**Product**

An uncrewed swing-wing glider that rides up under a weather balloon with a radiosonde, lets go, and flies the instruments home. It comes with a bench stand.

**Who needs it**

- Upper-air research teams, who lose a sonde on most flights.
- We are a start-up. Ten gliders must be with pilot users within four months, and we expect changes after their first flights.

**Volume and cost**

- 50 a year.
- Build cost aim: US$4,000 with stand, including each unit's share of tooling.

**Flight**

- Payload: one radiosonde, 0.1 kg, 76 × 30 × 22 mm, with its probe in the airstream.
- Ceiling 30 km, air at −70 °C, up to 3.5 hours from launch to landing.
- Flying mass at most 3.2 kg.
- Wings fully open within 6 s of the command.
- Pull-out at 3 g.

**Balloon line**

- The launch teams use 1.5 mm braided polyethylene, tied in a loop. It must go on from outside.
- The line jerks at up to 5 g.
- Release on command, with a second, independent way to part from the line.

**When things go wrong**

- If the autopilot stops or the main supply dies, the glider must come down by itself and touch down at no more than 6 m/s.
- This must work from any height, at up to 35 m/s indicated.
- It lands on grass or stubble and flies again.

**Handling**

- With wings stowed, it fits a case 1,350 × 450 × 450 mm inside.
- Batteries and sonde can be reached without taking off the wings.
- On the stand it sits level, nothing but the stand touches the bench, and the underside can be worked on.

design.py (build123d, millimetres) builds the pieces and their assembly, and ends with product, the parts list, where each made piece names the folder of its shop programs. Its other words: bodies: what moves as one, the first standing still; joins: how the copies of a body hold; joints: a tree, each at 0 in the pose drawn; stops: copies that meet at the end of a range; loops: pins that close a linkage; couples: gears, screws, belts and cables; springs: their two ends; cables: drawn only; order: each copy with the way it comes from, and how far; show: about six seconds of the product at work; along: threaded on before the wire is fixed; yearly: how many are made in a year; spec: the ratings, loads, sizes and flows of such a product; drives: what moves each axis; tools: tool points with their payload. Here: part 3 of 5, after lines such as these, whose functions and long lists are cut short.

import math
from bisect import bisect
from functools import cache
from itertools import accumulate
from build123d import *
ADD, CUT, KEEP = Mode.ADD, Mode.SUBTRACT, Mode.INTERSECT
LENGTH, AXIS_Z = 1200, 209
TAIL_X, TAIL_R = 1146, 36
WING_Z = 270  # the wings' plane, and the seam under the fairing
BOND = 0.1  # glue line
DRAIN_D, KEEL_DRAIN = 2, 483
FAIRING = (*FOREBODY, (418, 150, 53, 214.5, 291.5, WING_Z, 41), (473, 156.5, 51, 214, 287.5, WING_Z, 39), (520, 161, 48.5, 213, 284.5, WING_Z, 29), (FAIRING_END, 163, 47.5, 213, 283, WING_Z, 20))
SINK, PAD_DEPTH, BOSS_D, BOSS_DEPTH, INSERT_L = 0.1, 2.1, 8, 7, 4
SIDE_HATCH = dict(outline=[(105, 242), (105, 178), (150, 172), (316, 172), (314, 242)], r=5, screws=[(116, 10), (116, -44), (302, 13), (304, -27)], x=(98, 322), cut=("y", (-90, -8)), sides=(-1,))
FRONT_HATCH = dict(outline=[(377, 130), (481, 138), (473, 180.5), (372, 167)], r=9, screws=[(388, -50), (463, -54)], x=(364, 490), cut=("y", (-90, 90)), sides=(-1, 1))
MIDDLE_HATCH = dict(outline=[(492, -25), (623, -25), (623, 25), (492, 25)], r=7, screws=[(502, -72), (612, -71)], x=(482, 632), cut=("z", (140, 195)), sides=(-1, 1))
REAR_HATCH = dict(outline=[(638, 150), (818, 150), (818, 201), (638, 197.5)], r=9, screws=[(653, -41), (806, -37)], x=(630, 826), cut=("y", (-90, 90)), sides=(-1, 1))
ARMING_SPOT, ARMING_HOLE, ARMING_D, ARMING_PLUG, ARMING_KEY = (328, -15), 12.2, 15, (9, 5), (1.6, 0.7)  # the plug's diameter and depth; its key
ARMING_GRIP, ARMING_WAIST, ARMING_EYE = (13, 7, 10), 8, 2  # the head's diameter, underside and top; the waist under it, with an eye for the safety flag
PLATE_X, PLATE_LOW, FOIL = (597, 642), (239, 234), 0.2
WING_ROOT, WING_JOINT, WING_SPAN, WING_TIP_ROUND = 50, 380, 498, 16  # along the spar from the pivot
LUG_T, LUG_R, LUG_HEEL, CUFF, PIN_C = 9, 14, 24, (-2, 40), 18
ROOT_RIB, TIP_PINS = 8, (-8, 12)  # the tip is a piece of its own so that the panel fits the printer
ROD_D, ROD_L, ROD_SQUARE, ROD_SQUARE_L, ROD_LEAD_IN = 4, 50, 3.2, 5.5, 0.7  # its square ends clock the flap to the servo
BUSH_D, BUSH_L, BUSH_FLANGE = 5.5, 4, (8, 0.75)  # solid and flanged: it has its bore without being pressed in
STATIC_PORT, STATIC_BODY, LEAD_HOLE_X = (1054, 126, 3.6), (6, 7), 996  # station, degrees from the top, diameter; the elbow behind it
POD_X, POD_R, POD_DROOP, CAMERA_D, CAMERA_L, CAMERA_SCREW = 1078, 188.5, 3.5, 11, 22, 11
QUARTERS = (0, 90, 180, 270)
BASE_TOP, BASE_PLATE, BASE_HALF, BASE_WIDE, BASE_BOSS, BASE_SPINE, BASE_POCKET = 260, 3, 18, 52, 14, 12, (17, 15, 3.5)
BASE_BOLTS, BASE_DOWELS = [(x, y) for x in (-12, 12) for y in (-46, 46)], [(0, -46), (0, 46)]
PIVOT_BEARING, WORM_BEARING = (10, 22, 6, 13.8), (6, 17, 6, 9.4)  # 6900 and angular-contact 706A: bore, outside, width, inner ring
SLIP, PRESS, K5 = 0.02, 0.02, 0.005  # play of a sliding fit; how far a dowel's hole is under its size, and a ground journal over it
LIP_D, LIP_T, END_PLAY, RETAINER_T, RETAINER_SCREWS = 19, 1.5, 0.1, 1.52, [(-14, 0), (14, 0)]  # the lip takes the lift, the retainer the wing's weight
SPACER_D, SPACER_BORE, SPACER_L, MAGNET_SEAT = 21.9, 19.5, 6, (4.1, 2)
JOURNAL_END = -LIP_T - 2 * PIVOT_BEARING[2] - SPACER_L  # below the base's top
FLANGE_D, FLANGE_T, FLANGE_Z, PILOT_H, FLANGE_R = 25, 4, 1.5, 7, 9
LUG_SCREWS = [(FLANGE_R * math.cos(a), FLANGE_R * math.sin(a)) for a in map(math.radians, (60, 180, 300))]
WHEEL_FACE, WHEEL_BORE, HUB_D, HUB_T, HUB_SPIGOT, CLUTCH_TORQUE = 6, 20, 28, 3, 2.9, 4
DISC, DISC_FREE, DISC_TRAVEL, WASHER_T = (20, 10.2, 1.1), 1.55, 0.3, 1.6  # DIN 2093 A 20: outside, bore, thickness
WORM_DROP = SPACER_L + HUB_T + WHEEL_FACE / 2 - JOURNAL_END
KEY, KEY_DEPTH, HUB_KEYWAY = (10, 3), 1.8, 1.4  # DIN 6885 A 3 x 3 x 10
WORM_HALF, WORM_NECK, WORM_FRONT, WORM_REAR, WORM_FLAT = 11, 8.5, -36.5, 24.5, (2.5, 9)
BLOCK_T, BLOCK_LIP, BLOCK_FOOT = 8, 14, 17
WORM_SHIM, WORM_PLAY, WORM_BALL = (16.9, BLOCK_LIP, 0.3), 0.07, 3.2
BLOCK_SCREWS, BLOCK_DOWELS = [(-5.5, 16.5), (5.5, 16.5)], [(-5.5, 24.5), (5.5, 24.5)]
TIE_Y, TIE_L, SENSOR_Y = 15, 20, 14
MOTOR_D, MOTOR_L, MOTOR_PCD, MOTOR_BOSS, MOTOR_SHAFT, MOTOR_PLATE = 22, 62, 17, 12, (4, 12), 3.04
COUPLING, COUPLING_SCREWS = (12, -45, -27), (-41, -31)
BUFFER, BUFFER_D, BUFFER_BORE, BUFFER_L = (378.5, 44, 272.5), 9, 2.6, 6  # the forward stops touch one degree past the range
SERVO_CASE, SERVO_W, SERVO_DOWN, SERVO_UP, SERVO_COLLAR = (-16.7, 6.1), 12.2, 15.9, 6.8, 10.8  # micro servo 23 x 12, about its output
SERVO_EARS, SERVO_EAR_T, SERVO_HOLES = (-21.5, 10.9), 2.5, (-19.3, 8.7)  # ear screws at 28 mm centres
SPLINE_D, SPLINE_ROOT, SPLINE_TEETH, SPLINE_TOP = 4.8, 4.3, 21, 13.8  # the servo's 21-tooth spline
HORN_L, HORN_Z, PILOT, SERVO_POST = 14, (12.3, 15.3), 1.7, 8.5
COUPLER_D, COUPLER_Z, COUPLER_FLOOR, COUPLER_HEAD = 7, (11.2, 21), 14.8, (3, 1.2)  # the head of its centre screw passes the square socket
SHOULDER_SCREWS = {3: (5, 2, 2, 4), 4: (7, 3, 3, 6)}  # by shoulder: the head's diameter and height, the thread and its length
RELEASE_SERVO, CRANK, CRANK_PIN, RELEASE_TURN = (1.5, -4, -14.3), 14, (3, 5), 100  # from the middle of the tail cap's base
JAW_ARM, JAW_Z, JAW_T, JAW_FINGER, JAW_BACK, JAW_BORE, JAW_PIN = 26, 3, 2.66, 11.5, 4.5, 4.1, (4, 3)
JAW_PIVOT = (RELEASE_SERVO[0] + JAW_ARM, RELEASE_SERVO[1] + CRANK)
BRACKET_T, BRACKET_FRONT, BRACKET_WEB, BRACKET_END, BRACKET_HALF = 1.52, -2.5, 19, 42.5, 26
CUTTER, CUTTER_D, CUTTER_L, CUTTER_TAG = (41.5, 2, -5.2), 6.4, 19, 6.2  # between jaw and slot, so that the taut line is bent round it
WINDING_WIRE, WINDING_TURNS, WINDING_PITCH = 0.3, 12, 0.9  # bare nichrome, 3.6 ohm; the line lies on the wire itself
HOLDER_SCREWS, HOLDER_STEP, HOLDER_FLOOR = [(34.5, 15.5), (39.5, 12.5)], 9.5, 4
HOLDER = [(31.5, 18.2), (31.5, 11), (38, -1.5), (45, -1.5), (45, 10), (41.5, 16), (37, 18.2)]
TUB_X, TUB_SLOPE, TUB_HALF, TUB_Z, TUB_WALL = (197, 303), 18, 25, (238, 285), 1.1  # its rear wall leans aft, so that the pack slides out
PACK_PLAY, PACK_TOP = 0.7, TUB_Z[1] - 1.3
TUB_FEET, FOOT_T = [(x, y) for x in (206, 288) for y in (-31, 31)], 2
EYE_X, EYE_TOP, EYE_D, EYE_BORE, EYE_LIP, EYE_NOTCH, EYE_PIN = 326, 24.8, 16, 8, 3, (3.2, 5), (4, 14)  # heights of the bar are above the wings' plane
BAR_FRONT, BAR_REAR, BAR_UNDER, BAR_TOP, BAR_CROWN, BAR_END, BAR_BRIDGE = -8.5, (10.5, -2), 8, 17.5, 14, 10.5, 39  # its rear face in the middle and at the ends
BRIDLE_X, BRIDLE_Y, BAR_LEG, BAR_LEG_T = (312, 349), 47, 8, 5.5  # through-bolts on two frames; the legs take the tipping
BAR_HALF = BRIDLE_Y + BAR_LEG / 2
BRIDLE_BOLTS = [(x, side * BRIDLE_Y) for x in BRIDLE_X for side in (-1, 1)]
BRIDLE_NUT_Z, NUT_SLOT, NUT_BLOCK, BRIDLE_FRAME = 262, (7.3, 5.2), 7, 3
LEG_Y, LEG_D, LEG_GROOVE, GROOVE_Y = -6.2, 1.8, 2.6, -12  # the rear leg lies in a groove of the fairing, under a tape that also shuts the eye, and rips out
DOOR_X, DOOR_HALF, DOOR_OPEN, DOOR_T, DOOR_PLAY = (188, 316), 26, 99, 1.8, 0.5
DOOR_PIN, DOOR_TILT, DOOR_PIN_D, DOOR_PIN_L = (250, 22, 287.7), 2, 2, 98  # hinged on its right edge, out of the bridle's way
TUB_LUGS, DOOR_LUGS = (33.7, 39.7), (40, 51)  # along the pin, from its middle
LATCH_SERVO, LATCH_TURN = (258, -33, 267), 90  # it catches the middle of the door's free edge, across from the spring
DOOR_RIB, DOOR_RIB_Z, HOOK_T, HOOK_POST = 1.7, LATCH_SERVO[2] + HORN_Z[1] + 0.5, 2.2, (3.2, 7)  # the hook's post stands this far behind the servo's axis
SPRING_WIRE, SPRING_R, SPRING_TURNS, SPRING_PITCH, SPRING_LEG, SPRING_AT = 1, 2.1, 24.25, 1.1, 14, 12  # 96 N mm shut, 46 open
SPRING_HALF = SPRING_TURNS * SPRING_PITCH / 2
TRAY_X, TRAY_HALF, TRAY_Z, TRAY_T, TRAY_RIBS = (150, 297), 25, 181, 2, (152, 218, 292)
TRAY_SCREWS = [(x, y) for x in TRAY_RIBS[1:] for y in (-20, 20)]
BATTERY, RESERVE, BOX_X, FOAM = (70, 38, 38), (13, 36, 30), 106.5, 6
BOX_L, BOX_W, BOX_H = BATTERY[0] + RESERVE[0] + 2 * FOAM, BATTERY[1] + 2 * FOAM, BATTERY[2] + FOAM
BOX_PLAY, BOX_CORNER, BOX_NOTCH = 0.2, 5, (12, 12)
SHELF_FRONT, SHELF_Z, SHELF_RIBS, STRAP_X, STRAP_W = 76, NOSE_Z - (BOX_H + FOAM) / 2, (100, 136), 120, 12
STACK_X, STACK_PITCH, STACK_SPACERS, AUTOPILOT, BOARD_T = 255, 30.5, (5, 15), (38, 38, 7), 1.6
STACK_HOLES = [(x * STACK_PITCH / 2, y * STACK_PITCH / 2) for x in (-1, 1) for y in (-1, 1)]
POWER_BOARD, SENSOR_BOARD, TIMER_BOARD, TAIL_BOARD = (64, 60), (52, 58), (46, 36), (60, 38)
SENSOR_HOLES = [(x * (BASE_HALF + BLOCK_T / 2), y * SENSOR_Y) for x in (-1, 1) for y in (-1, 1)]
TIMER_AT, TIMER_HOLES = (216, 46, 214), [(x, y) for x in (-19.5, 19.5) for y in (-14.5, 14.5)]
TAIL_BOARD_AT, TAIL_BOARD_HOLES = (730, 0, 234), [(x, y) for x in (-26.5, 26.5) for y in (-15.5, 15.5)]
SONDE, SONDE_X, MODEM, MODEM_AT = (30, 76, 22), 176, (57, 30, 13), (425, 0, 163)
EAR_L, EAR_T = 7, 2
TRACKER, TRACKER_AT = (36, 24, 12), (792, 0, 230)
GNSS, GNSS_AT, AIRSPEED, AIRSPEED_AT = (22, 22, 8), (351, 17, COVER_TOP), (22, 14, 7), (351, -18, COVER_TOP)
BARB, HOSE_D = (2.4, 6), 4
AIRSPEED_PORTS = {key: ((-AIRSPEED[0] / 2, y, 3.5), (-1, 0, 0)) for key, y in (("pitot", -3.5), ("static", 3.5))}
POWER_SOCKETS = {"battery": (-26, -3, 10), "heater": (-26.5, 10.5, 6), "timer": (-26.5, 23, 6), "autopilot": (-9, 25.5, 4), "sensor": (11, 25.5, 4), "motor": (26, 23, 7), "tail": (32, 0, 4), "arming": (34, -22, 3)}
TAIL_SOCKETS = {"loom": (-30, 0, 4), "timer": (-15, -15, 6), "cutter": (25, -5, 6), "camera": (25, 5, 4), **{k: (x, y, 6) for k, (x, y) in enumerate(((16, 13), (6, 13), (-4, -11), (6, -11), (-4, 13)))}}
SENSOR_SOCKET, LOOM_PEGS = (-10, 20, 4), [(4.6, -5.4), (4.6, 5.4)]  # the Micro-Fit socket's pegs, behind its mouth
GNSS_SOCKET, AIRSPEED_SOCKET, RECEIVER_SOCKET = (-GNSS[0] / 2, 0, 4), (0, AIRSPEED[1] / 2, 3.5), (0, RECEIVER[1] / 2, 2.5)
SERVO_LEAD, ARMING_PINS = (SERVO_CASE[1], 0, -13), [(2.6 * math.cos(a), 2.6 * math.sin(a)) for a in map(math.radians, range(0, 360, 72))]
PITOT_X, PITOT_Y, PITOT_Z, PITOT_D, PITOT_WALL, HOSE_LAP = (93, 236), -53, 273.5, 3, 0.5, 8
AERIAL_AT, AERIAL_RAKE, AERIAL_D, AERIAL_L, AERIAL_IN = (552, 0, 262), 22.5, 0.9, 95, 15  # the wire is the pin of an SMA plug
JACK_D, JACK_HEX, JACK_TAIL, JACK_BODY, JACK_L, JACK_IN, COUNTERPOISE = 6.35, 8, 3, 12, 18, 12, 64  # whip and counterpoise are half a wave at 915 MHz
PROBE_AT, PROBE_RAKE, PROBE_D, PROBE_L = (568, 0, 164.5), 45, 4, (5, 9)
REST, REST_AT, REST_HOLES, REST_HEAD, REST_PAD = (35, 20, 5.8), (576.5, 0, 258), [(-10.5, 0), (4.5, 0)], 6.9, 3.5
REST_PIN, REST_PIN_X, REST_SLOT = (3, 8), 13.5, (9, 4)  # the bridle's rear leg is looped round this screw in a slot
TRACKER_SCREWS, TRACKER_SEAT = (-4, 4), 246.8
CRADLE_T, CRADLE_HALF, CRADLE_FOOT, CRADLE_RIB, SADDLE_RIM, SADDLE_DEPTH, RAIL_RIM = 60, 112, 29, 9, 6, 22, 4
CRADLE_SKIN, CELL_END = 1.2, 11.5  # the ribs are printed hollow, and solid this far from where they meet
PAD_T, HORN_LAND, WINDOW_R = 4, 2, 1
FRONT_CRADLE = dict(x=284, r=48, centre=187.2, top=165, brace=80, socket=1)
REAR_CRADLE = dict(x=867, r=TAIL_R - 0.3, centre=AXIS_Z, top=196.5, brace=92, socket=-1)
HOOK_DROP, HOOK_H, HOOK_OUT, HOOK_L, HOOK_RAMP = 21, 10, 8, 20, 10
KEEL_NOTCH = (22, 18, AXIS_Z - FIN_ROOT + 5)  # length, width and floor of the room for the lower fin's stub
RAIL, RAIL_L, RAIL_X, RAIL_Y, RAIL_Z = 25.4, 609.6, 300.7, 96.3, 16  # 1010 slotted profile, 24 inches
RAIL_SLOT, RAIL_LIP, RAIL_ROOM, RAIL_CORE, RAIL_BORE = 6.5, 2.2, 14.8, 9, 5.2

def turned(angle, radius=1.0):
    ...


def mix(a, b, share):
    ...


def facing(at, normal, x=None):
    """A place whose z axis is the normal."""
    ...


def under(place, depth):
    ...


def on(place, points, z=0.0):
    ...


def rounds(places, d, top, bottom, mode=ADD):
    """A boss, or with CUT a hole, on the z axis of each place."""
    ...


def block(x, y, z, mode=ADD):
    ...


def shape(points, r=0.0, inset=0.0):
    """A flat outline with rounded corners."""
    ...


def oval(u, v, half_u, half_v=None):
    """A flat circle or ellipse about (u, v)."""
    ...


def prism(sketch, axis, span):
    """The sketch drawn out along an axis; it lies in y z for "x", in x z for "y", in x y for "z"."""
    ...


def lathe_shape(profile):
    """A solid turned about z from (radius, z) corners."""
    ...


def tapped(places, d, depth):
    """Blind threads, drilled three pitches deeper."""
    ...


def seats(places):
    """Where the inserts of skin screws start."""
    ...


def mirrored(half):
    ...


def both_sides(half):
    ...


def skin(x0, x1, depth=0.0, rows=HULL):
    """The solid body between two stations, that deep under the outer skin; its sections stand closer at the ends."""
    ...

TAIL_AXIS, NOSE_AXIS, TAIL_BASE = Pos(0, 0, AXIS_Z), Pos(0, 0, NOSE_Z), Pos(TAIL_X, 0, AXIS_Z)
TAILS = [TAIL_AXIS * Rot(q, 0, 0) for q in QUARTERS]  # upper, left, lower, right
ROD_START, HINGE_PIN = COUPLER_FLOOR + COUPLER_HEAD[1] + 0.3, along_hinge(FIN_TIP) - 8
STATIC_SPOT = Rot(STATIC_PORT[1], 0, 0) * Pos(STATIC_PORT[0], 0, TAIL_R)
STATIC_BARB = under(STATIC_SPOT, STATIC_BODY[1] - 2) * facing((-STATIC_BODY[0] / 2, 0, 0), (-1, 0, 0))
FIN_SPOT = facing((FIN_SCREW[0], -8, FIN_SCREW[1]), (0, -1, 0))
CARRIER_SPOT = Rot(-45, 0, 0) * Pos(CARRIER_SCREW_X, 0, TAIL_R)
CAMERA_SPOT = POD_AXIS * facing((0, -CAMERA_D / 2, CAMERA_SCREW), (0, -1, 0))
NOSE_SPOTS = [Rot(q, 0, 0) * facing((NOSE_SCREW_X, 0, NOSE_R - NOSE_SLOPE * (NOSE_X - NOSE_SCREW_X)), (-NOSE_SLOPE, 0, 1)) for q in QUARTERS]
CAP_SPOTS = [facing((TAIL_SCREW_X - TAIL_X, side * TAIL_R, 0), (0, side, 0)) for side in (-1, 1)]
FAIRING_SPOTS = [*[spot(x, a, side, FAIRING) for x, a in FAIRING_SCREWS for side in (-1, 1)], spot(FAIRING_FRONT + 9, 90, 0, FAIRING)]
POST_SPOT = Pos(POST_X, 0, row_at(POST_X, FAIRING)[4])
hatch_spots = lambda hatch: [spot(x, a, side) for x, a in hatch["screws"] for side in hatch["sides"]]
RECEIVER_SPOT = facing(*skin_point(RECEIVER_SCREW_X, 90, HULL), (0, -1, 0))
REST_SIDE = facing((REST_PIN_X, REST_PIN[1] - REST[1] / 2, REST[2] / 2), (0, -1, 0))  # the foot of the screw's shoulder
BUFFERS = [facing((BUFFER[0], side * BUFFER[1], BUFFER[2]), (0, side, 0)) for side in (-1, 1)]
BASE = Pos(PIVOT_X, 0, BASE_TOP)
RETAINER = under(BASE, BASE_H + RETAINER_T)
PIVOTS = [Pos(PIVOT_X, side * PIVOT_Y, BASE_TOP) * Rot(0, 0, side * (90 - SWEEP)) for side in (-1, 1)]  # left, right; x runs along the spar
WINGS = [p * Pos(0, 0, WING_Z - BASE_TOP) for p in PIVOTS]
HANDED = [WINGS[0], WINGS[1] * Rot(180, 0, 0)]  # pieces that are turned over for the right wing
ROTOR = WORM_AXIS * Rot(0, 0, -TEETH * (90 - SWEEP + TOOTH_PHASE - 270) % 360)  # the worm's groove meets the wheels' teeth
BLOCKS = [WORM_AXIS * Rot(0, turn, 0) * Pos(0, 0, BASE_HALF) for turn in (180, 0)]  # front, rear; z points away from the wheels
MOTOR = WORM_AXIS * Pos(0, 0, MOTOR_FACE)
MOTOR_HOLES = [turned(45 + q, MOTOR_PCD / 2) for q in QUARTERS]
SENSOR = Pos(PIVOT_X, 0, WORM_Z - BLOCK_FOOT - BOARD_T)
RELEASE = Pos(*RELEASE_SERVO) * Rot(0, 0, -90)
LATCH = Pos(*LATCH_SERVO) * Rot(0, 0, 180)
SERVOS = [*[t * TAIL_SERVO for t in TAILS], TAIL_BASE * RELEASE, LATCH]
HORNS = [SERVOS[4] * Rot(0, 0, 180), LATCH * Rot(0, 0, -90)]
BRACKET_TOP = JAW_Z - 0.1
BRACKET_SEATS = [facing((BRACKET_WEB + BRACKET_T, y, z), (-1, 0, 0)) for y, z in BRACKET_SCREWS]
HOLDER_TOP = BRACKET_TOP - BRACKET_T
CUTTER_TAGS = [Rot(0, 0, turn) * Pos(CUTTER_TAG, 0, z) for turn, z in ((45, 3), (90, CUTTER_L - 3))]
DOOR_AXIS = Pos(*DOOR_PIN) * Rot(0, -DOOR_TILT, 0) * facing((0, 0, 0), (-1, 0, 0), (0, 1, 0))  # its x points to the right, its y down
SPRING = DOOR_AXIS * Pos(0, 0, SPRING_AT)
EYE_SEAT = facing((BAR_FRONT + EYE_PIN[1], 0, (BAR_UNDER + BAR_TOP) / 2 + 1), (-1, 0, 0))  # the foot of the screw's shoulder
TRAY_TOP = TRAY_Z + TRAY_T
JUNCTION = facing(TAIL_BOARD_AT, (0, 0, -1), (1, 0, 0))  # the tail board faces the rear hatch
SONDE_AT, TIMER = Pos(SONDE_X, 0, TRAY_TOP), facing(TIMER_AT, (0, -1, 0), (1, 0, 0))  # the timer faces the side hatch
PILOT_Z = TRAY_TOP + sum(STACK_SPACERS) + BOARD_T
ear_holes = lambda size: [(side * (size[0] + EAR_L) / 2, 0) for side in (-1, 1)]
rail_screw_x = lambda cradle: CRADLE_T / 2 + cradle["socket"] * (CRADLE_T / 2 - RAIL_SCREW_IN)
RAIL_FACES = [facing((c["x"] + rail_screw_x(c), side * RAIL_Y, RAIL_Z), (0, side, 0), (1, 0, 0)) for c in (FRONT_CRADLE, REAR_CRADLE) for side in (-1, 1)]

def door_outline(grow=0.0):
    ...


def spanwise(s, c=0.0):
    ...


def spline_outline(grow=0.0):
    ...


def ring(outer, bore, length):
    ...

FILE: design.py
def make_wing_rest():
    with BuildPart() as rest:
        with BuildSketch():
            RectangleRounded(*REST[:2], 2)
            with Locations((REST[0] / 2, LEG_Y)):
                SlotOverall(2 * REST_SLOT[0], REST_SLOT[1], mode=CUT)
        extrude(amount=REST[2])
        with Locations(*on(Pos(), REST_HOLES, REST[2])):
            CounterSinkHole(3.4 / 2, REST_HEAD / 2, counter_sink_angle=90)
        rounds([REST_SIDE], REST_PIN[0] + 0.1, REST_PIN[1], 0, CUT)
        tapped([REST_SIDE], 2, 4.6)
    return rest.part


# ================================================================ balloon release, about the middle of the tail cap's base
def bracket_holes():
    """(x, y, diameter) in the upper flange."""
    return [(*JAW_PIVOT, 3.2), *[(x, y, 2.7) for x, y in HOLDER_SCREWS]]


BRACKET_FORK = [(35, -11), (35, -4.5), (29.5, 0), (24.2, 0), (24.2, 4), (35.5, 4), (38.5, 8.5), (BRACKET_END, 8.5), (BRACKET_END, 15)]  # it funnels the line's loop into its slot
BRACKET_WINDOW = (SERVO_W + 0.5, SERVO_CASE[1] - SERVO_CASE[0] + 0.5, RELEASE_SERVO[1] - sum(SERVO_CASE) / 2)  # width, length, middle; open in front


def make_release_bracket():
    t, low = BRACKET_T, RELEASE_SERVO[2]
    with BuildPart() as bracket:
        with BuildSketch(Plane.XZ) as section:
            Polygon((BRACKET_FRONT, low - t), (BRACKET_WEB + t, low - t), (BRACKET_WEB + t, BRACKET_TOP - t), (BRACKET_END, BRACKET_TOP - t), (BRACKET_END, BRACKET_TOP), (BRACKET_WEB, BRACKET_TOP), (BRACKET_WEB, low), (BRACKET_FRONT, low), align=None)
            corners = lambda *points: [v for v in section.vertices() if any(math.dist((v.X, v.Y), p) < 0.01 for p in points)]
            fillet(corners((BRACKET_WEB, low), (BRACKET_WEB + t, BRACKET_TOP - t)), t)
            fillet(corners((BRACKET_WEB + t, low - t), (BRACKET_WEB, BRACKET_TOP)), 2 * t)
        extrude(amount=BRACKET_HALF, both=True)
        flange = BRACKET_WEB + 2 * t + 1
        add(prism(shape([(BRACKET_FRONT, -BRACKET_HALF), (flange, -BRACKET_HALF), *BRACKET_FORK, (flange, BRACKET_HALF), (BRACKET_FRONT, BRACKET_HALF)]), "z", (-20, 5)), mode=KEEP)
        with Locations((RELEASE_SERVO[0], BRACKET_WINDOW[2], low)):
            Box(*BRACKET_WINDOW[:2], 2 * t + 1, mode=CUT)
        rounds([RELEASE * Pos(x, 0, 0) for x in SERVO_HOLES], PILOT, 1, -3, CUT)
        rounds(BRACKET_SEATS, 2.9, 3, -1, CUT)
        for x, y, d in bracket_holes():
            rounds([(x, y, BRACKET_TOP)], d, 1, -3, CUT)
    return bracket.part


def make_release_jaw():
    tail, nearest, half = -JAW_ARM - 4, CRANK - math.hypot(JAW_ARM, CRANK), 3.6
    outline = [(tail, -half), (-1, -half), (-1, -JAW_FINGER), (2, -JAW_FINGER), (JAW_BACK, -JAW_FINGER / 2), (JAW_BACK, JAW_BACK), (tail, half)]
    with BuildPart() as jaw:
        with BuildSketch():
            add(shape(outline, 1))
            with Locations(((nearest - JAW_ARM) / 2, 0)):
                SlotCenterToCenter(JAW_ARM + nearest + 0.6, CRANK_PIN[0] + 0.2, mode=CUT)
        extrude(amount=JAW_T)
        Hole(JAW_BORE / 2)
    return jaw.part


def make_cutter_holder():
    """Hangs under the bracket, stepped down so that the line's loop passes over it."""
    low = CUTTER[2] - HOLDER_FLOOR
    with BuildPart() as holder:
        add(prism(shape(HOLDER, 2), "z", (low, HOLDER_TOP)))
        block((0, LENGTH - TAIL_X), (-TAIL_R, HOLDER_STEP), (CUTTER[2], HOLDER_TOP), CUT)
        tapped(on(Pos(0, 0, HOLDER_TOP), HOLDER_SCREWS), 2.5, 6)
        rounds([CUTTER], 2.5, 0, -HOLDER_FLOOR, CUT)  # M2.5
    return holder.part


# ================================================================ parachute bay and equipment
def tub_shape(inset=0.0, top=TUB_Z[1]):
    """The tub as a solid, or what lies that far inside its walls."""
    (x0, x1), (z0, z1) = TUB_X, TUB_Z
    rear = lambda z: (x1 - 1.07 * inset - TUB_SLOPE * (z1 - z) / (z1 - z0), z)
    return prism(shape([(x0 + inset, top), (x0 + inset, z0 + inset), rear(z0 + inset), rear(top)]), "y", (inset - TUB_HALF, TUB_HALF - inset))


def make_parachute_tub():
    (latch_x, latch_y, latch_z), leg = LATCH_SERVO, SPRING_R + SPRING_WIRE / 2
    with BuildPart() as tub:
        add(tub_shape())
        fillet([e for e in tub.edges() if abs((e % 0).Z) > 0.5], 3)
        add(SPRING * prism(shape([(2, 5.8), (4, 5.8), (4, SPRING_LEG + 2), (2, SPRING_LEG + 2)]), "z", (SPRING_HALF - 3, SPRING_HALF + 3))[0])  # pad behind the spring's leg
        add(DOOR_AXIS * prism(shape([(-3, -6), (6, -6), (6, 5.8), (-3, 5.8)]), "z", (-60, 60))[0], mode=CUT)  # room for the door's edge
        for x in SERVO_HOLES:  # posts of the latch servo, which slides in from the left
            block((latch_x - x - 2.4, latch_x - x + 2.4), (latch_y - 3, TUB_WALL / 2 - TUB_HALF), (latch_z - SERVO_POST, latch_z))
        for x, y in TUB_FEET:
            block((x - 4, x + 4), (math.copysign(TUB_HALF - 1, y), y + math.copysign(4, y)), (WING_Z, WING_Z + FOOT_T))
        with BuildPart(mode=CUT) as room:
            add(tub_shape(TUB_WALL))
            fillet([e for e in room.edges() if abs((e % 0).Z) > 0.5], 3 - TUB_WALL)
        add(SPRING * prism(shape([(0, 0), (leg, 0), (leg, SPRING_LEG + 0.5), (0, SPRING_LEG + 0.5)]), "z", (SPRING_HALF - 1, SPRING_HALF + 1))[0], mode=CUT)  # its groove
        for side in (-1, 1):  # hinge lugs
            lug = shape([(-2.3, 0), (-0.5, 0), (-0.5, 5.8), (2.4, 5.8), (2.4, 12), (-3.5, 6)]) + oval(0, 0, 2.3)
            add(DOOR_AXIS * prism(lug, "z", [side * s for s in TUB_LUGS])[0])
        rounds([DOOR_AXIS], DOOR_PIN_D + BOND, DOOR_LUGS[0], -DOOR_LUGS[0], CUT)
        rounds(on(Pos(0, 0, WING_Z), TUB_FEET), 2.9, 3, -1, CUT)
        rounds([(TUB_X[0] + 3, 4 - TUB_HALF, TUB_Z[0])], DRAIN_D, 2, -1, CUT)
        block(TUB_X, (-TUB_HALF, DOOR_RIB + DOOR_PLAY - TUB_HALF), (DOOR_RIB_Z - DOOR_PLAY, TUB_Z[1]), CUT)  # the door's rib stands on the left wall
        block((latch_x - HORN_L, latch_x + HOOK_POST[1] + 1), (-TUB_HALF, 2 * TUB_WALL - TUB_HALF), (latch_z + HORN_Z[0] - HOOK_T - DOOR_PLAY, TUB_Z[1]), CUT)  # the horn reaches in here
        rounds([LATCH * Pos(x, 0, 0) for x in SERVO_HOLES], PILOT, 0, -SERVO_POST, CUT)
    return tub.part


def bar_beam():
    """From above: the beam is widest at its eye."""
    return both_sides([(BAR_REAR[0], EYE_D / 2), (BAR_REAR[1], BAR_HALF), (BAR_FRONT, BAR_HALF)])


def bar_corners():
    """From above: the beam between its two legs."""
    front, rear, inner = BRIDLE_X[0] - EYE_X - BAR_LEG / 2, BRIDLE_X[1] - EYE_X + BAR_LEG / 2, BAR_HALF - BAR_LEG
    root = mix(*bar_beam()[:2], (inner - EYE_D / 2) / (BAR_HALF - EYE_D / 2))
    return both_sides([bar_beam()[0], tuple(root), (rear, inner), (rear, BAR_HALF), (front, BAR_HALF), (front, inner), (BAR_FRONT, inner)])


def bar_outline():
    return shape(bar_corners(), 3.5)


def bar_shoulder(side):
    """The line in y and z on which the beam's top falls toward its end, under the fairing."""
    return [(side * BAR_CROWN, BAR_TOP), (side * BAR_HALF, BAR_END)]


def make_bridle_bar():
    """About the eye's axis, on the deck. The front leg is spliced round the pin in the eye, and leaves over its rounded lip."""
    with BuildPart() as eye:
        rounds([Pos()], EYE_D, EYE_TOP, BAR_TOP)
        rounds([Pos()], EYE_BORE, EYE_TOP, BAR_TOP, CUT)
        fillet(eye.edges().group_by(Axis.Z)[-1].sort_by(SortBy.RADIUS)[0], EYE_LIP)
    with BuildPart() as bar:
        extrude(shape(bar_beam()), amount=BAR_TOP)
        extrude(bar_outline(), amount=BAR_LEG_T)
        for side in (-1, 1):
            add(prism(shape([*bar_shoulder(side), (side * BAR_HALF, BAR_TOP)]), "x", (BAR_FRONT, BAR_REAR[0])), mode=CUT)
        block((BAR_FRONT, BAR_REAR[0]), (-BAR_BRIDGE, BAR_BRIDGE), (0, BAR_UNDER), CUT)  # hoses and leads pass under it
        rounds([Pos()], EYE_BORE, BAR_TOP, 0, CUT)
        add(eye.part)
        block((-EYE_D, 0), (-EYE_NOTCH[0] / 2, EYE_NOTCH[0] / 2), (EYE_TOP - EYE_NOTCH[1], EYE_TOP), CUT)  # the stowed cord goes under the door
        rounds([(x - EYE_X, y, 0) for x, y in BRIDLE_BOLTS], 4.3, BAR_LEG_T, 0, CUT)
        rounds([EYE_SEAT], EYE_PIN[0] + 0.1, EYE_PIN[1], 0, CUT)
        rounds([EYE_SEAT], 3, 0, -BAR_REAR[0], CUT)  # M3
    return bar.part

def make_parachute_door():
    x, lip, (post, back) = LATCH_SERVO[0], LATCH_SERVO[2] + HORN_Z[0], HOOK_POST
    with BuildPart() as room:
        add(skin(DOOR_X[0] - 3, DOOR_X[1] + 3, DOOR_T, FAIRING))
        block((DOOR_X[0] + 2, DOOR_X[1] - 2), (-TUB_HALF, DOOR_RIB - TUB_HALF), (DOOR_RIB_Z, 300), CUT)  # rib along the free edge
        hook = [(-2.5, lip), (-6, lip - 1.2), (-6, lip - HOOK_T), (back, lip - HOOK_T), (back, 300), (post, 300), (post, lip)]  # the horn rides up its ramp, and pulls the door down
        add(prism(shape([(x + u, z) for u, z in hook]), "y", (DOOR_PLAY - TUB_HALF, LATCH_SERVO[1] + HORN_L)), mode=CUT)
        for side in (-1, 1):
            lug = shape([(3, 0), (3, -12), (-46, -12), (-46, -2), (-12, 0.5), (0, 2.5)]) + oval(0, 0, 3)  # runs on as a rib
            add(DOOR_AXIS * prism(lug, "z", [side * s for s in DOOR_LUGS])[0], mode=CUT)
        pad = shape([(-SPRING_LEG - 1, -12), (-8, -12), (-8, -SPRING_R - SPRING_WIRE / 2), (-SPRING_LEG - 1, -SPRING_R - SPRING_WIRE / 2)])
        add(SPRING * prism(pad, "z", (-SPRING_HALF - 4, 4 - SPRING_HALF))[0], mode=CUT)  # the spring's leg bears here
    with BuildPart() as door:
        add(skin(DOOR_X[0] - 2, DOOR_X[1] + 2, 0, FAIRING))
        add(door_outline(), mode=KEEP)
        add(room.part, mode=CUT)
        rounds([DOOR_AXIS], DOOR_PIN_D + 0.3, DOOR_LUGS[1], -DOOR_LUGS[1], CUT)
        rounds([DOOR_AXIS], 5.8, DOOR_LUGS[0], -DOOR_LUGS[0], CUT)  # room for the tub's lugs and the spring
    return door.part


def wire(d, length):
    with BuildPart() as part:
        rounds([Pos()], d, length, 0)
    return part.part


def make_door_pin():
    return wire(DOOR_PIN_D, DOOR_PIN_L)


def make_door_spring():
    """On the door's axis. One leg lies under the door, the other in a groove of the tub's right wall."""
    with BuildPart() as spring:
        rounds([Pos()], 2 * SPRING_R + SPRING_WIRE, SPRING_HALF + SPRING_WIRE / 2 + 0.02, -SPRING_HALF - SPRING_WIRE / 2 - 0.02)
        rounds([facing((0, -SPRING_R + 0.01, -SPRING_HALF), (-1, 0, 0)), facing((SPRING_R - 0.01, 0, SPRING_HALF), (0, 1, 0))], SPRING_WIRE, SPRING_LEG, 0)
        Hole(SPRING_R - SPRING_WIRE / 2 - 0.03)
    return spring.part


def make_tray():
    with BuildPart() as tray:
        with BuildSketch():
            add(shape([(TRAY_X[0], -TRAY_HALF), (TRAY_X[1], -TRAY_HALF), (TRAY_X[1], TRAY_HALF), (TRAY_X[0], TRAY_HALF)], 3))
            for side, length in ((-1, 7), (1, 20)):  # the sonde's strap passes through these
                with Locations((SONDE_X + side * (SONDE[0] + length) / 2, 0)):
                    RectangleRounded(length, 32, 3, mode=CUT)
            with Locations((STACK_X, 0)):
                RectangleRounded(50, 18, 5, mode=CUT)
                with Locations(*STACK_HOLES):
                    Circle(3.4 / 2, mode=CUT)
            with Locations(*TRAY_SCREWS):
                Circle(2.9 / 2, mode=CUT)
        extrude(amount=TRAY_T)
    return tray.part


def make_battery_box():
    with BuildPart() as box:
        with BuildSketch():
            Rectangle(BOX_L, BOX_W)
        extrude(amount=BOX_H)
        with BuildSketch(Plane.XY.offset(FOAM)):
            RectangleRounded(BOX_L - 2 * FOAM + BOX_PLAY, BOX_W - 2 * FOAM + BOX_PLAY, BOX_CORNER)
        extrude(amount=BOX_H, mode=CUT)
        block((0, BOX_L), (-BOX_NOTCH[0] / 2, BOX_NOTCH[0] / 2), (BOX_H - BOX_NOTCH[1], BOX_H), CUT)  # the leads
    return box.part


def make_battery_lid():
    with BuildPart() as lid:
        with BuildSketch():
            RectangleRounded(BOX_L, BOX_W, 1)
        extrude(amount=FOAM)
    return lid.part


def bare_board(size, holes, d, pegs=()):
    with BuildPart() as board:
        with BuildSketch():
            Rectangle(*size)
            with Locations(*holes):
                Circle(d / 2, mode=CUT)
        extrude(amount=BOARD_T)
        if pegs:
            rounds(pegs, 3, BOARD_T, 0, CUT)
    return board.part


def make_power_board():
    return bare_board(POWER_BOARD, STACK_HOLES, 3.2, [(POWER_SOCKETS["tail"][0] - x, y) for x, y in LOOM_PEGS])


def make_sensor_board():
    return bare_board(SENSOR_BOARD, SENSOR_HOLES, 2.7)


def make_timer_board():
    return bare_board(TIMER_BOARD, TIMER_HOLES, 2.7)


def make_tail_board():
    return bare_board(TAIL_BOARD, TAIL_BOARD_HOLES, 2.7, [(x + TAIL_SOCKETS["loom"][0], y) for x, y in LOOM_PEGS])


def make_pitot_tube():
    return ring(PITOT_D, PITOT_D - 2 * PITOT_WALL, PITOT_X[1] - PITOT_X[0])


def make_aerial():
    return wire(AERIAL_D, AERIAL_L)


def make_counterpoise():
    return wire(AERIAL_D, COUNTERPOISE)


# ================================================================ stand: x runs through a cradle from its front face
def saddle_half(cradle):
    return math.sqrt((cradle["r"] + PAD_T) ** 2 - (cradle["centre"] - cradle["top"]) ** 2)


def cradle_flank(cradle, z):
    return CRADLE_HALF + (saddle_half(cradle) + HORN_LAND - CRADLE_HALF) * (z - CRADLE_FOOT) / (cradle["top"] - CRADLE_FOOT)


def cradle_section(cradle):
    """Frame, post and two braces."""
    top, saddle = cradle["top"], cradle["r"] + PAD_T
    outline = mirrored([(CRADLE_HALF, 0), (CRADLE_HALF, CRADLE_FOOT), (cradle_flank(cradle, top), top)])
    with BuildSketch() as windows:
        add(shape(outline, inset=CRADLE_RIB))
        with Locations((0, cradle["centre"])):
            Circle(saddle + SADDLE_RIM, mode=CUT)
        with Locations((0, top)):
            Rectangle(2 * CRADLE_HALF, 2 * SADDLE_DEPTH, mode=CUT)
        Rectangle(CRADLE_RIB, 2 * top, mode=CUT)
        for side in (-1, 1):
            SlotCenterPoint((0, CRADLE_RIB / 2), (side * cradle_flank(cradle, cradle["brace"]), cradle["brace"]), CRADLE_RIB, mode=CUT)
            with Locations((side * RAIL_Y, RAIL_Z)):
                Rectangle(RAIL + 2 * RAIL_RIM, RAIL + 2 * RAIL_RIM, mode=CUT)
        fillet(windows.vertices(), WINDOW_R)
    with BuildSketch() as section:
        add(shape(outline))
        with Locations((0, cradle["centre"])):
            Circle(saddle, mode=CUT)
        add(windows.sketch, mode=CUT)
    return section.sketch


def rib_cell(start, end, short=0.0):
    """The hollow along a rib between two points (y, z), gabled so that it prints without support."""
    half, roof, run = CRADLE_RIB / 2 - CRADLE_SKIN, CRADLE_T - CRADLE_SKIN, Vector(0, *end) - Vector(0, *start)
    gable = shape([(CRADLE_SKIN, -half), (roof - half, -half), (roof, -half / 4), (roof, half / 4), (roof - half, half), (CRADLE_SKIN, half)])
    add(facing((0, *start), run, (1, 0, 0)) * prism(gable, "z", (short, run.length - short))[0], mode=CUT)


def cradle_part(cradle):
    top = cradle["top"]
    with BuildPart() as part:
        add(prism(cradle_section(cradle), "x", (0, CRADLE_T)))
        for side in (-1, 1):
            y, z = cradle_flank(cradle, top - HOOK_DROP - HOOK_H / 2), top - HOOK_DROP - HOOK_H / 2  # lugs for a hold-down band
            lug = [(0, y - 3), (HOOK_L + HOOK_RAMP + 3, y - 3), (HOOK_L, y + HOOK_OUT), (0, y + HOOK_OUT)]
            add(prism(shape([(x, side * u) for x, u in lug]), "z", (z - HOOK_H / 2, z + HOOK_H / 2)))
            half = RAIL / 2 + 0.15
            block((RAIL_X - cradle["x"] - 0.2, RAIL_X + RAIL_L - cradle["x"] + 0.2), (side * RAIL_Y - half, side * RAIL_Y + half), (RAIL_Z - half, RAIL_Z + half), CUT)
            rounds([facing((rail_screw_x(cradle), side * CRADLE_HALF, RAIL_Z), (0, side, 0))], 4.3, 1, -5, CUT)
        if cradle is REAR_CRADLE:
            block((CRADLE_T - KEEL_NOTCH[0], CRADLE_T), (-KEEL_NOTCH[1] / 2, KEEL_NOTCH[1] / 2), (KEEL_NOTCH[2], top), CUT)
        socket, inward = RAIL / 2 + RAIL_RIM, CRADLE_RIB / 2 * math.hypot(1, cradle_flank(cradle, 1) - cradle_flank(cradle, 0))
        rib_cell((socket - RAIL_Y, CRADLE_RIB / 2), (RAIL_Y - socket, CRADLE_RIB / 2))
        rib_cell((0, CRADLE_RIB), (0, cradle["centre"] - cradle["r"] - PAD_T - CELL_END))
        for side in (-1, 1):
            rib_cell(*[(side * (cradle_flank(cradle, z) - inward), z) for z in (RAIL_Z + socket, top - CELL_END)])
            rib_cell((0, CRADLE_RIB / 2), (side * cradle_flank(cradle, cradle["brace"]), cradle["brace"]), CELL_END)
    return part.part


def make_front_cradle():
    return cradle_part(FRONT_CRADLE)


def make_rear_cradle():
    return cradle_part(REAR_CRADLE)


def pad_angle(cradle):
    """Half the arc that a pad covers; it stands a little proud of the horns."""
    return math.degrees(math.acos((cradle["centre"] - cradle["top"] - 1) / (cradle["r"] + PAD_T)))


def pad_part(cradle):
    """About the saddle's axis."""
    r, half = cradle["r"], pad_angle(cradle)
    with BuildPart() as pad:
        with BuildSketch(Plane.YZ):
            Circle(r + PAD_T)
            Circle(r, mode=CUT)
            add(shape([(0, 0), turned(-90 - half, 3 * r), (0, -3 * r), turned(half - 90, 3 * r)]), mode=KEEP)
        extrude(amount=CRADLE_T)
        if cradle is REAR_CRADLE:
            notch = math.degrees(KEEL_NOTCH[1] / 2 / r)
            add(prism(shape([(0, 0), turned(-90 - notch, 2 * r), turned(notch - 90, 2 * r)]), "x", (CRADLE_T - KEEL_NOTCH[0], CRADLE_T)), mode=CUT)
    return pad.part


def make_front_pad():
    return pad_part(FRONT_CRADLE)


def make_rear_pad():
    return pad_part(REAR_CRADLE)


def rail_outline():
    """Corners of the 1010 section: four T-slots, and a fine groove on each side of them."""
    face, lip, floor = RAIL / 2, RAIL / 2 - RAIL_LIP, RAIL_CORE / 2
    groove = [(6.5, face), (7.7, face - 0.15), (8.9, face)]
    corner = [(face - 1.5 + u, face - 1.5 + v) for u, v in (turned(a, 1.5) for a in (90, 72, 54))]
    half = [(floor - 1.5, floor), (RAIL_ROOM / 2, RAIL_ROOM / 2 + 1.5), (RAIL_ROOM / 2, lip), (RAIL_SLOT / 2, lip), (RAIL_SLOT / 2, face), *groove, *corner]
    side = [(-u, v) for u, v in half[::-1]] + half
    return [(u * c + v * s, v * c - u * s) for c, s in map(turned, QUARTERS) for u, v in side]


def make_rail():
    with BuildPart() as rail:
        with BuildSketch(Plane.YZ):
            add(shape(rail_outline()))
            Circle(RAIL_BORE / 2, mode=CUT)
        extrude(amount=RAIL_L)
    return rail.part


# ================================================================ bought parts
def screw(kind, d, length):
    """Origin on the face that bears on the work; the shank points to -z."""
    r, tip = d / 2, [(d / 2, -length + 0.12 * d), (0.38 * d, -length), (0, -length)]
    head_r, head_h = {"csk": (1.12 * d, 0), "button": (0.95 * d - 0.02, 0.55 * d), "cap": (0.75 * d + 0.4, d), "set": (r, 0), "pan": (d, 0.8 * d), "tapping": (2.1, 1.8)}[kind]
    head = {
        "csk": [(head_r, 0), (r, r - head_r)],
        "button": [(0.4 * d, head_h), (0.72 * d, 0.72 * head_h), (head_r, 0.2 * head_h), (head_r, 0), (r, 0)],
        "cap": [(head_r - 0.25, head_h), (head_r, head_h - 0.25), (head_r, 0), (r, 0)],
        "set": [(r, 0)],
    }.get(kind, [(0.62 * head_r, head_h), (head_r, 0.5 * head_h), (head_r, 0), (r, 0)])
    if kind == "tapping":
        tip = [(r, 1.8 - length), (0.2, -length), (0, -length)]
    with BuildPart() as part:
        add(lathe_shape([(0, head_h), *head, *tip]))
        with BuildSketch(Plane.XY.offset(head_h)):
            RegularPolygon({"cap": 0.4, "set": 0.25}.get(kind, 0.3) * d, 6, major_radius=False)
        extrude(amount=-0.42 * d, mode=CUT)
    return part.part


def nut(d, flats, height):
    with BuildPart() as part:
        with BuildSketch():
            RegularPolygon(flats / 2, 6, major_radius=False)
            Circle(d / 2, mode=CUT)
        extrude(amount=height)
    return part.part


def dowel(d, length):
    return lathe_shape([(0, 0), (0.4 * d, 0), (d / 2, 0.1 * d), (d / 2, length - 0.1 * d), (0.4 * d, length), (0, length)])


def insert(d, length):
    return lathe_shape([(d / 2, 0), (d / 2 + 0.5, 0), (d / 2 + 0.5, -length), (d / 2, -length)])


def inner_ring(bore, outside, width, land):
    return ring(land, bore, width)


def outer_ring(bore, outside, width, land):
    """With balls and shields."""
    a, b, c = land / 2 + 0.1, (outside - land + bore) / 2, outside / 2
    return lathe_shape([(a, 0.3), (b, 0.3), (b, 0), (c, 0), (c, width), (b, width), (b, width - 0.3), (a, width - 0.3)])


def worm_ring(plain, play, mode):
    """A ring of a worm bearing: the outer one's row of balls runs in a raceway of the inner one."""
    bore, outside, width, _ = WORM_BEARING
    with BuildPart() as part:
        add(plain(*WORM_BEARING))
        with Locations((0, 0, width / 2)):
            Torus((bore + outside) / 4, WORM_BALL / 2 + play, mode=mode)
    return part.part


def make_bush():
    """The flange's underside lies on z = 0."""
    (flange, t), bore = BUSH_FLANGE, ROD_D / 2 + 0.04
    return lathe_shape([(bore, t - BUSH_L), (BUSH_D / 2 - 0.2, t - BUSH_L), (BUSH_D / 2, t - BUSH_L + 0.4), (BUSH_D / 2, 0), (flange / 2, 0), (flange / 2, t), (bore + 0.3, t), (bore, t - 0.3)])


def make_disc_spring():
    """As fitted, its outer edge on z = 0."""
    (outside, bore, t), cone = DISC, DISC_FREE - DISC_TRAVEL - DISC[2]
    return lathe_shape([(outside / 2, 0), (outside / 2, t), (bore / 2 + 0.3, t + cone), (bore / 2, t + cone), (bore / 2, cone), (outside / 2 - 0.3, 0)])


def make_key():
    with BuildPart() as key:
        with BuildSketch():
            SlotOverall(*KEY)
        extrude(amount=KEY[1])
    return key.part


def make_sweep_motor():
    with BuildPart() as motor:
        rounds([Pos()], MOTOR_D, 0, -MOTOR_L)
        chamfer(motor.edges().filter_by(GeomType.CIRCLE), 0.4)
        add(lathe_shape([(10.6, -21.7), (12, -21.7), (12, -22.2), (10.6, -22.2)]), mode=CUT)  # joint of gearbox and motor
        rounds([Pos()], MOTOR_BOSS, 2, 0)
        rounds([(x, y, 0) for x, y in MOTOR_HOLES], 2.5, 0, -4, CUT)
        rounds([Pos()], MOTOR_SHAFT[0] + 0.1, 2, -4, CUT)
        for x in (-7, 7):
            block((x - 0.25, x + 0.25), (-1, 1), (-MOTOR_L - 4, -MOTOR_L + 1))  # terminals
    return motor.part


def make_sweep_motor_shaft():
    with BuildPart() as shaft:
        rounds([Pos()], MOTOR_SHAFT[0], MOTOR_SHAFT[1], -4)
        block((-3, 3), (-3, -1.5), (4, MOTOR_SHAFT[1]), CUT)
    return shaft.part


def make_coupling():
    d, front, rear = COUPLING
    with BuildPart() as coupling:
        rounds([Pos()], d, rear, front)
        rounds([Pos()], MOTOR_SHAFT[0], rear, front, CUT)
        rounds([Pos()], WORM_BEARING[0] + SLIP, rear, WORM_FRONT - 0.3, CUT)
        rounds([facing((0, 0, z), (0, -1, 0)) for z in COUPLING_SCREWS], 3, d, 0, CUT)
    return coupling.part


def make_servo():
    half = SERVO_W / 2
    with BuildPart() as case:
        block(SERVO_CASE, (-half, half), (-SERVO_DOWN, SERVO_UP))
        fillet(case.edges().filter_by(Axis.Z), 0.6)
        block(SERVO_EARS, (-half + 0.6, half - 0.6), (0, SERVO_EAR_T))
        rounds([(x, 0, 0) for x in SERVO_HOLES], 2.3, SERVO_EAR_T, 0, CUT)
        rounds([Pos()], 11.6, SERVO_COLLAR, SERVO_UP)
        rounds([(-6.6, 0, 0)], 5.6, SERVO_COLLAR, SERVO_UP)
        rounds([Pos()], SPLINE_D + 0.1, SERVO_COLLAR, SERVO_COLLAR - 3, CUT)
    return case.part


def make_servo_output():
    with BuildPart() as output:
        rounds([Pos()], SPLINE_D, SERVO_COLLAR, SERVO_COLLAR - 3)
        add(prism(shape(spline_outline()), "z", (SERVO_COLLAR, SPLINE_TOP)))
        rounds([Pos()], 2, SPLINE_TOP, SPLINE_TOP - 4.5, CUT)
    return output.part


def servo_horn(length, pin=None):
    with BuildPart() as horn:
        rounds([Pos()], 7.4, HORN_Z[1], SERVO_COLLAR + 0.5)
        with BuildSketch(Plane.XY.offset(HORN_Z[0])):
            SlotCenterPoint((length / 2 - 1.25, 0), (length - 2.5, 0), 5)
        extrude(amount=HORN_Z[1] - HORN_Z[0])
        add(prism(shape(spline_outline(SLIP / 2)), "z", (0, SPLINE_TOP)), mode=CUT)
        Hole(1.1)
        if pin:
            rounds([(pin, 0, 0)], 2, *HORN_Z, CUT)  # M2
    return horn.part


def shoulder_screw(d, length):
    """Origin at the shoulder's foot; the thread points to -z."""
    head, height, thread_d, thread_l = SHOULDER_SCREWS[d]
    with BuildPart() as part:
        add(lathe_shape([(0, length + height), (head / 2, length + height), (head / 2, length), (d / 2, length), (d / 2, 0), (thread_d / 2, 0), (thread_d / 2, -thread_l), (0, -thread_l)]))
        with BuildSketch(Plane.XY.offset(length + height)):
            RegularPolygon(1, 6, major_radius=False)
        extrude(amount=-0.7 * height, mode=CUT)
    return part.part


def make_coupler_screw():
    head, height = COUPLER_HEAD
    with BuildPart() as part:
        add(lathe_shape([(0, height), (head / 2, height), (head / 2, 0), (1, 0), (1, -4), (0, -4)]))
        with BuildSketch(Plane.XY.offset(height)):
            RegularPolygon(0.65, 6, major_radius=False)
        extrude(amount=-0.8, mode=CUT)
    return part.part


def make_line_cutter():
    """A hot wire wound on a ceramic tube, with a tag at each end."""
    with BuildPart() as cutter:
        rounds([Pos()], CUTTER_D - 2 * WINDING_WIRE, CUTTER_L, 0)
        rounds([(0, 0, CUTTER_L / 2 + (k - (WINDING_TURNS - 1) / 2) * WINDING_PITCH) for k in range(WINDING_TURNS)], CUTTER_D, WINDING_WIRE / 2, -WINDING_WIRE / 2)
        with Locations(*CUTTER_TAGS):
            Box(CUTTER_TAG, 0.4, 2, align=(Align.MAX, Align.CENTER, Align.CENTER))
        Hole(2.7 / 2)
    return cutter.part


def module(size, sockets=(), r=1.5, holes=(), d=2.4, ears=False, taps=()):
    """A bought unit in its case, standing on z = 0, with a keyed socket at each of these points of its faces."""
    with BuildPart() as case:
        with BuildSketch():
            RectangleRounded(*size[:2], r)
        extrude(amount=size[2])
        if ears:
            block((-size[0] / 2 - EAR_L, size[0] / 2 + EAR_L), (-4, 4), (0, EAR_T))
        if holes:
            rounds([(x, y, 0) for x, y in holes], d, size[2], 0, CUT)
        if taps:
            rounds([(x, 0, size[2]) for x in taps], 2.5, 0, -5, CUT)
        if sockets:
            with Locations(*sockets):
                Box(3, 6, 3, mode=CUT)
    return case.part


def make_battery():
    """Four 18650 cells, two by two, sleeved with their protection board and heater foil."""
    with BuildPart() as pack:
        with BuildSketch(Plane.YZ):
            with Locations((0, BATTERY[2] / 2)):
                RectangleRounded(*BATTERY[1:], 9)
        extrude(amount=BATTERY[0] / 2, both=True)
        fillet(pack.edges().filter_by(Axis.X, reverse=True), BOX_CORNER)
    return pack.part


def strap_round(width, height):
    """Round a load and the plate under it."""
    with BuildPart() as strap:
        with BuildSketch(Plane.YZ):
            with Locations((0, (height - TRAY_T) / 2)):
                RectangleRounded(width + 2, height + TRAY_T + 2, 1)
                Rectangle(width, height + TRAY_T, mode=CUT)
        extrude(amount=STRAP_W / 2, both=True)
    return strap.part


def make_parachute():
    with BuildPart() as pack:
        add(Pos(0, 0, -PACK_PLAY) * tub_shape(TUB_WALL + PACK_PLAY, PACK_TOP + PACK_PLAY)[0])
        fillet(pack.edges(), 6)
        block(TUB_X, (17.5, TUB_HALF), (TUB_Z[1] - 12.5, TUB_Z[1]), CUT)  # packed round the hinge
        block((LATCH_SERVO[0] - HORN_L, LATCH_SERVO[0] + HORN_L), (-TUB_HALF, LATCH_SERVO[1] + HORN_L + 1), (LATCH_SERVO[2] + HORN_Z[0] - 2 * HOOK_T, TUB_Z[1]), CUT)  # and round the latch
    return pack.part


def make_airspeed_sensor():
    with BuildPart() as sensor:
        add(module(AIRSPEED, [AIRSPEED_SOCKET]))
        rounds([facing(*port) for port in AIRSPEED_PORTS.values()], *BARB, 0)
    return sensor.part


def make_static_port():
    """Flush with the skin at z = 0, with its barb pointing forward."""
    barb = STATIC_SPOT.inverse() * STATIC_BARB
    with BuildPart() as port:
        rounds([Pos()], STATIC_PORT[2], 0, -PAD_DEPTH)
        rounds([Pos()], STATIC_BODY[0], -PAD_DEPTH, -STATIC_BODY[1])
        rounds([barb], *BARB, -1)
        rounds([Pos()], STATIC_PORT[2] - 1.4, 0, 1 - STATIC_BODY[1], CUT)
        rounds([barb], 1.4, BARB[1], -STATIC_BODY[0] / 2, CUT)
    return port.part


def make_aerial_jack():
    """Its mouth at z = 0; the coaxial lead is crimped into its tail."""
    with BuildPart() as jack:
        rounds([Pos()], JACK_D, 0, -JACK_BODY)
        with BuildSketch(Plane.XY.offset(-JACK_BODY)):
            RegularPolygon(JACK_HEX / 2, 6, major_radius=False, rotation=30)
        extrude(amount=4)
        rounds([Pos()], JACK_TAIL, 0, -JACK_L)
        rounds([Pos()], AERIAL_D, 0, JACK_IN - AERIAL_IN, CUT)
    return jack.part


def make_arming_plug():
    """It bridges both loops, and its key lets it in one way only. A pull on its head frees its spring latch."""
    (d, depth), (head, neck, top), waist = ARMING_PLUG, ARMING_GRIP, ARMING_WAIST / 2
    with BuildPart() as plug:
        add(lathe_shape([(0, -depth), (d / 2, -depth), (d / 2, 1.6), (waist, 2.4), (waist, neck - 1), (head / 2, neck), (head / 2, top), (0, top)]))
        fillet(plug.edges().sort_by(Axis.Z)[-1], 2)
        rounds([Pos()], d + 0.5, -depth / 2, -depth / 2 - 0.8)
        block((-ARMING_KEY[0] / 2, ARMING_KEY[0] / 2), (0, d / 2 + ARMING_KEY[1]), (-depth, 1.6))
        rounds(on(Pos(), ARMING_PINS), 1.3, -1, -depth, CUT)
        rounds([facing((0, 0, neck - ARMING_EYE - 0.7), (1, 0, 0))], ARMING_EYE, head, -head, CUT)
    return plug.part


def make_arming_socket():
    mouth, depth = ARMING_PLUG[0] / 2 + 0.05, ARMING_PLUG[1]
    with BuildPart() as socket:
        add(lathe_shape([(0, -depth), (mouth, -depth), (mouth, 1.6), (ARMING_D / 2 - 0.6, 1.6), (ARMING_D / 2, 1), (ARMING_D / 2, 0), (6, 0), (6, -12), (0, -12)]))
        rounds([Pos()], 2 * mouth + 0.5, -depth / 2, -depth / 2 - 1, CUT)
        block((-ARMING_KEY[0] / 2 - 0.05, ARMING_KEY[0] / 2 + 0.05), (0, mouth + ARMING_KEY[1]), (-depth, 1.6), CUT)  # keyway
        rounds(on(Pos(), ARMING_PINS), 1.2, -1.5, -16)
    return socket.part


def make_camera():
    return lathe_shape([(0, 0.2), (3, 0.6), (4, 0), (CAMERA_D / 2, 0), (CAMERA_D / 2, CAMERA_L), (0, CAMERA_L)])


def make_probe():
    return lathe_shape([(0, -PROBE_L[0]), (PROBE_D / 2, -PROBE_L[0]), (PROBE_D / 2, PROBE_L[1] - 1), (1, PROBE_L[1]), (0, PROBE_L[1])])


def make_data_plate():
    with BuildPart() as plate:
        add(skin(*PLATE_X, -FOIL))
        add(skin(PLATE_X[0] - 1, PLATE_X[1] + 1, -0.02), mode=CUT)
        add(prism(shape([(PLATE_X[0] - 2, PLATE_LOW[0]), (PLATE_X[1] + 2, PLATE_LOW[1]), (PLATE_X[1] + 2, 270), (PLATE_X[0] - 2, 270)]), "y", (-60, 60)), mode=KEEP)
    return plate.part


def make_slot_nut():
    with BuildPart() as part:
        block((-7, 7), (-5.5, 5.5), (RAIL / 2 - RAIL_LIP - 2.8, RAIL / 2 - RAIL_LIP))
        block((-7, 7), (-3, 3), (RAIL / 2 - RAIL_LIP, RAIL / 2 - 1))
        Hole(2)
    return part.part


# ================================================================ where the small parts go, by what they fasten
each = lambda places, inner: [p * inner for p in places]
servo_ears = lambda k: on(SERVOS[k], [(x, 0) for x in SERVO_HOLES], SERVO_EAR_T)
flip = Rot(180, 0, 0)
SKIN_SPOTS = {
    "nose": [NOSE_AXIS * p for p in NOSE_SPOTS],
    "fairing": FAIRING_SPOTS,
    "post": [POST_SPOT],
    "side": hatch_spots(SIDE_HATCH),
    "front": hatch_spots(FRONT_HATCH),
    "middle": hatch_spots(MIDDLE_HATCH),
    "rear": hatch_spots(REAR_HATCH),
    **{f"carrier {k}": [t * CARRIER_SPOT] for k, t in enumerate(TAILS)},
    "cap": [TAIL_BASE * p for p in CAP_SPOTS],
}
FITTED = {
    "Skin screw": {key: [under(p, SINK) for p in spots] for key, spots in {**SKIN_SPOTS, "receiver": [RECEIVER_SPOT]}.items()},
    "Heat-set insert": {key: seats(spots) for key, spots in SKIN_SPOTS.items() if "carrier" in key},
    "Insert": {
        **{key: seats(spots) for key, spots in SKIN_SPOTS.items() if "carrier" not in key},
        "tray": on(Pos(0, 0, TRAY_Z), TRAY_SCREWS),
        "tub": on(Pos(0, 0, WING_Z), TUB_FEET),
        "buffer": BUFFERS,
        "bracket": [TAIL_BASE * p for p in BRACKET_SEATS],
        "camera": [under(TAILS[0] * CAMERA_SPOT, -INSERT_L)],
    },
    "Base insert": {"base": on(BASE, BASE_BOLTS, -BASE_PLATE)},
    "Base screw": {"base": on(BASE, BASE_BOLTS)},
    "Long skin screw": {"fin": each(TAILS, under(FIN_SPOT, SINK))},
    "Rest screw": {"rest": on(Pos(*REST_AT), REST_HOLES, REST[2] - SINK)},
    "Button screw": {
        "tray": on(Pos(0, 0, TRAY_TOP), TRAY_SCREWS),
        "tub": on(Pos(0, 0, WING_Z + FOOT_T), TUB_FEET),
        "bracket": [TAIL_BASE * under(p, -BRACKET_T) for p in BRACKET_SEATS],
        "sensor": [p * flip for p in on(SENSOR, SENSOR_HOLES)],
        "motor": on(MOTOR, MOTOR_HOLES, MOTOR_PLATE),
        "retainer": each(on(RETAINER, RETAINER_SCREWS), flip),
        "holder": on(TAIL_BASE, HOLDER_SCREWS, BRACKET_TOP),
    },
    "Buffer screw": {"buffer": [under(p, -BUFFER_L) for p in BUFFERS]},
    "Bridle screw": {"bar": on(Pos(0, 0, WING_Z + BAR_LEG_T), BRIDLE_BOLTS)},
    "Bridle nut": {"bar": each(on(Pos(0, 0, BRIDLE_NUT_Z), BRIDLE_BOLTS), Rot(0, 0, 90) * flip)},
    "Tracker screw": {"tracker": on(Pos(TRACKER_AT[0], 0, TRACKER_SEAT), [(x, 0) for x in TRACKER_SCREWS])},
    "Servo screw": {f"servo {k}": servo_ears(k) for k in (0, 1, 2, 3, 5)},
    "Tapping screw": {
        "servo 4": servo_ears(4),
        "timer": on(TIMER, TIMER_HOLES, BOARD_T),
        "modem": on(Pos(*MODEM_AT), ear_holes(MODEM), EAR_T),
        "tail board": on(JUNCTION, TAIL_BOARD_HOLES, BOARD_T),
    },

    "Cap screw": {
        **{f"lug {k}": on(w, LUG_SCREWS, LUG_T / 2) for k, w in enumerate(WINGS)},
        **{f"block {k}": on(b, BLOCK_SCREWS, BLOCK_T) for k, b in enumerate(BLOCKS)},
    },
    "Tie screw": {"motor": [p * flip for p in on(MOTOR, [(-TIE_Y, 0), (TIE_Y, 0)])]},
    "Stack screw": {"stack": on(Pos(STACK_X, 0, PILOT_Z), STACK_HOLES, AUTOPILOT[2])},
    "Stack nut": {
        "stack": each(on(Pos(STACK_X, 0, TRAY_Z), STACK_HOLES), flip),
        "jaw": [TAIL_BASE * Pos(*JAW_PIVOT, BRACKET_TOP - BRACKET_T) * flip],
        "rest": each(on(Pos(*REST_AT), REST_HOLES, -REST_PAD), flip),
    },
    "Coupler screw": {f"servo {k}": [under(SERVOS[k], -COUPLER_FLOOR)] for k in range(4)},
    "Clutch hub": {f"{side} {k}": [p * Pos(0, 0, -WORM_DROP) * turn * Pos(0, 0, -WHEEL_FACE / 2)] for k, p in enumerate(PIVOTS) for side, turn in (("upper", flip), ("lower", Pos()))},
    "Shaft spacer": {f"{side} {k}": [under(p, SPACER_L - z)] for k, p in enumerate(PIVOTS) for side, z in (("upper", -LIP_T - PIVOT_BEARING[2]), ("lower", JOURNAL_END))},
    "Horn screw": {f"horn {k}": [under(h, -HORN_Z[1])] for k, h in enumerate(HORNS)},
    "Coupling screw": {key: [ROTOR * facing((0, -flat - 4, z), (0, -1, 0))] for key, z, flat in zip(("motor", "worm"), COUPLING_SCREWS, (1.5, WORM_FLAT[0]))},
    "Rail screw": {"stand": [under(p, -RAIL_CORE / 2 - 10) for p in RAIL_FACES]},
    "Dowel": {
        **{f"shaft {k}": [p * Pos(FLANGE_R, 0, FLANGE_Z)] for k, p in enumerate(PIVOTS)},
        **{f"wing {k}": [w * spanwise(WING_ROOT - 6, PIN_C)] for k, w in enumerate(HANDED)},
        **{f"block {k}": on(b, BLOCK_DOWELS, -6) for k, b in enumerate(BLOCKS)},
        "base": on(BASE, BASE_DOWELS, -BASE_PLATE - 9),
    },
    "Pin": {
        **{f"tip {k}": [w * spanwise(WING_JOINT - 6, c) for c in TIP_PINS] for k, w in enumerate(HANDED)},
        "hinge": each(SERVOS[:4], Pos(0, 0, HINGE_PIN)),
    },
}
places = lambda piece: [p for group in FITTED[piece].values() for p in group]
BEARING_SEATS = [p * Pos(0, 0, z) for p in PIVOTS for z in (JOURNAL_END, -LIP_T - PIVOT_BEARING[2])]
pad_place = lambda cradle: Pos(cradle["x"], 0, cradle["centre"])
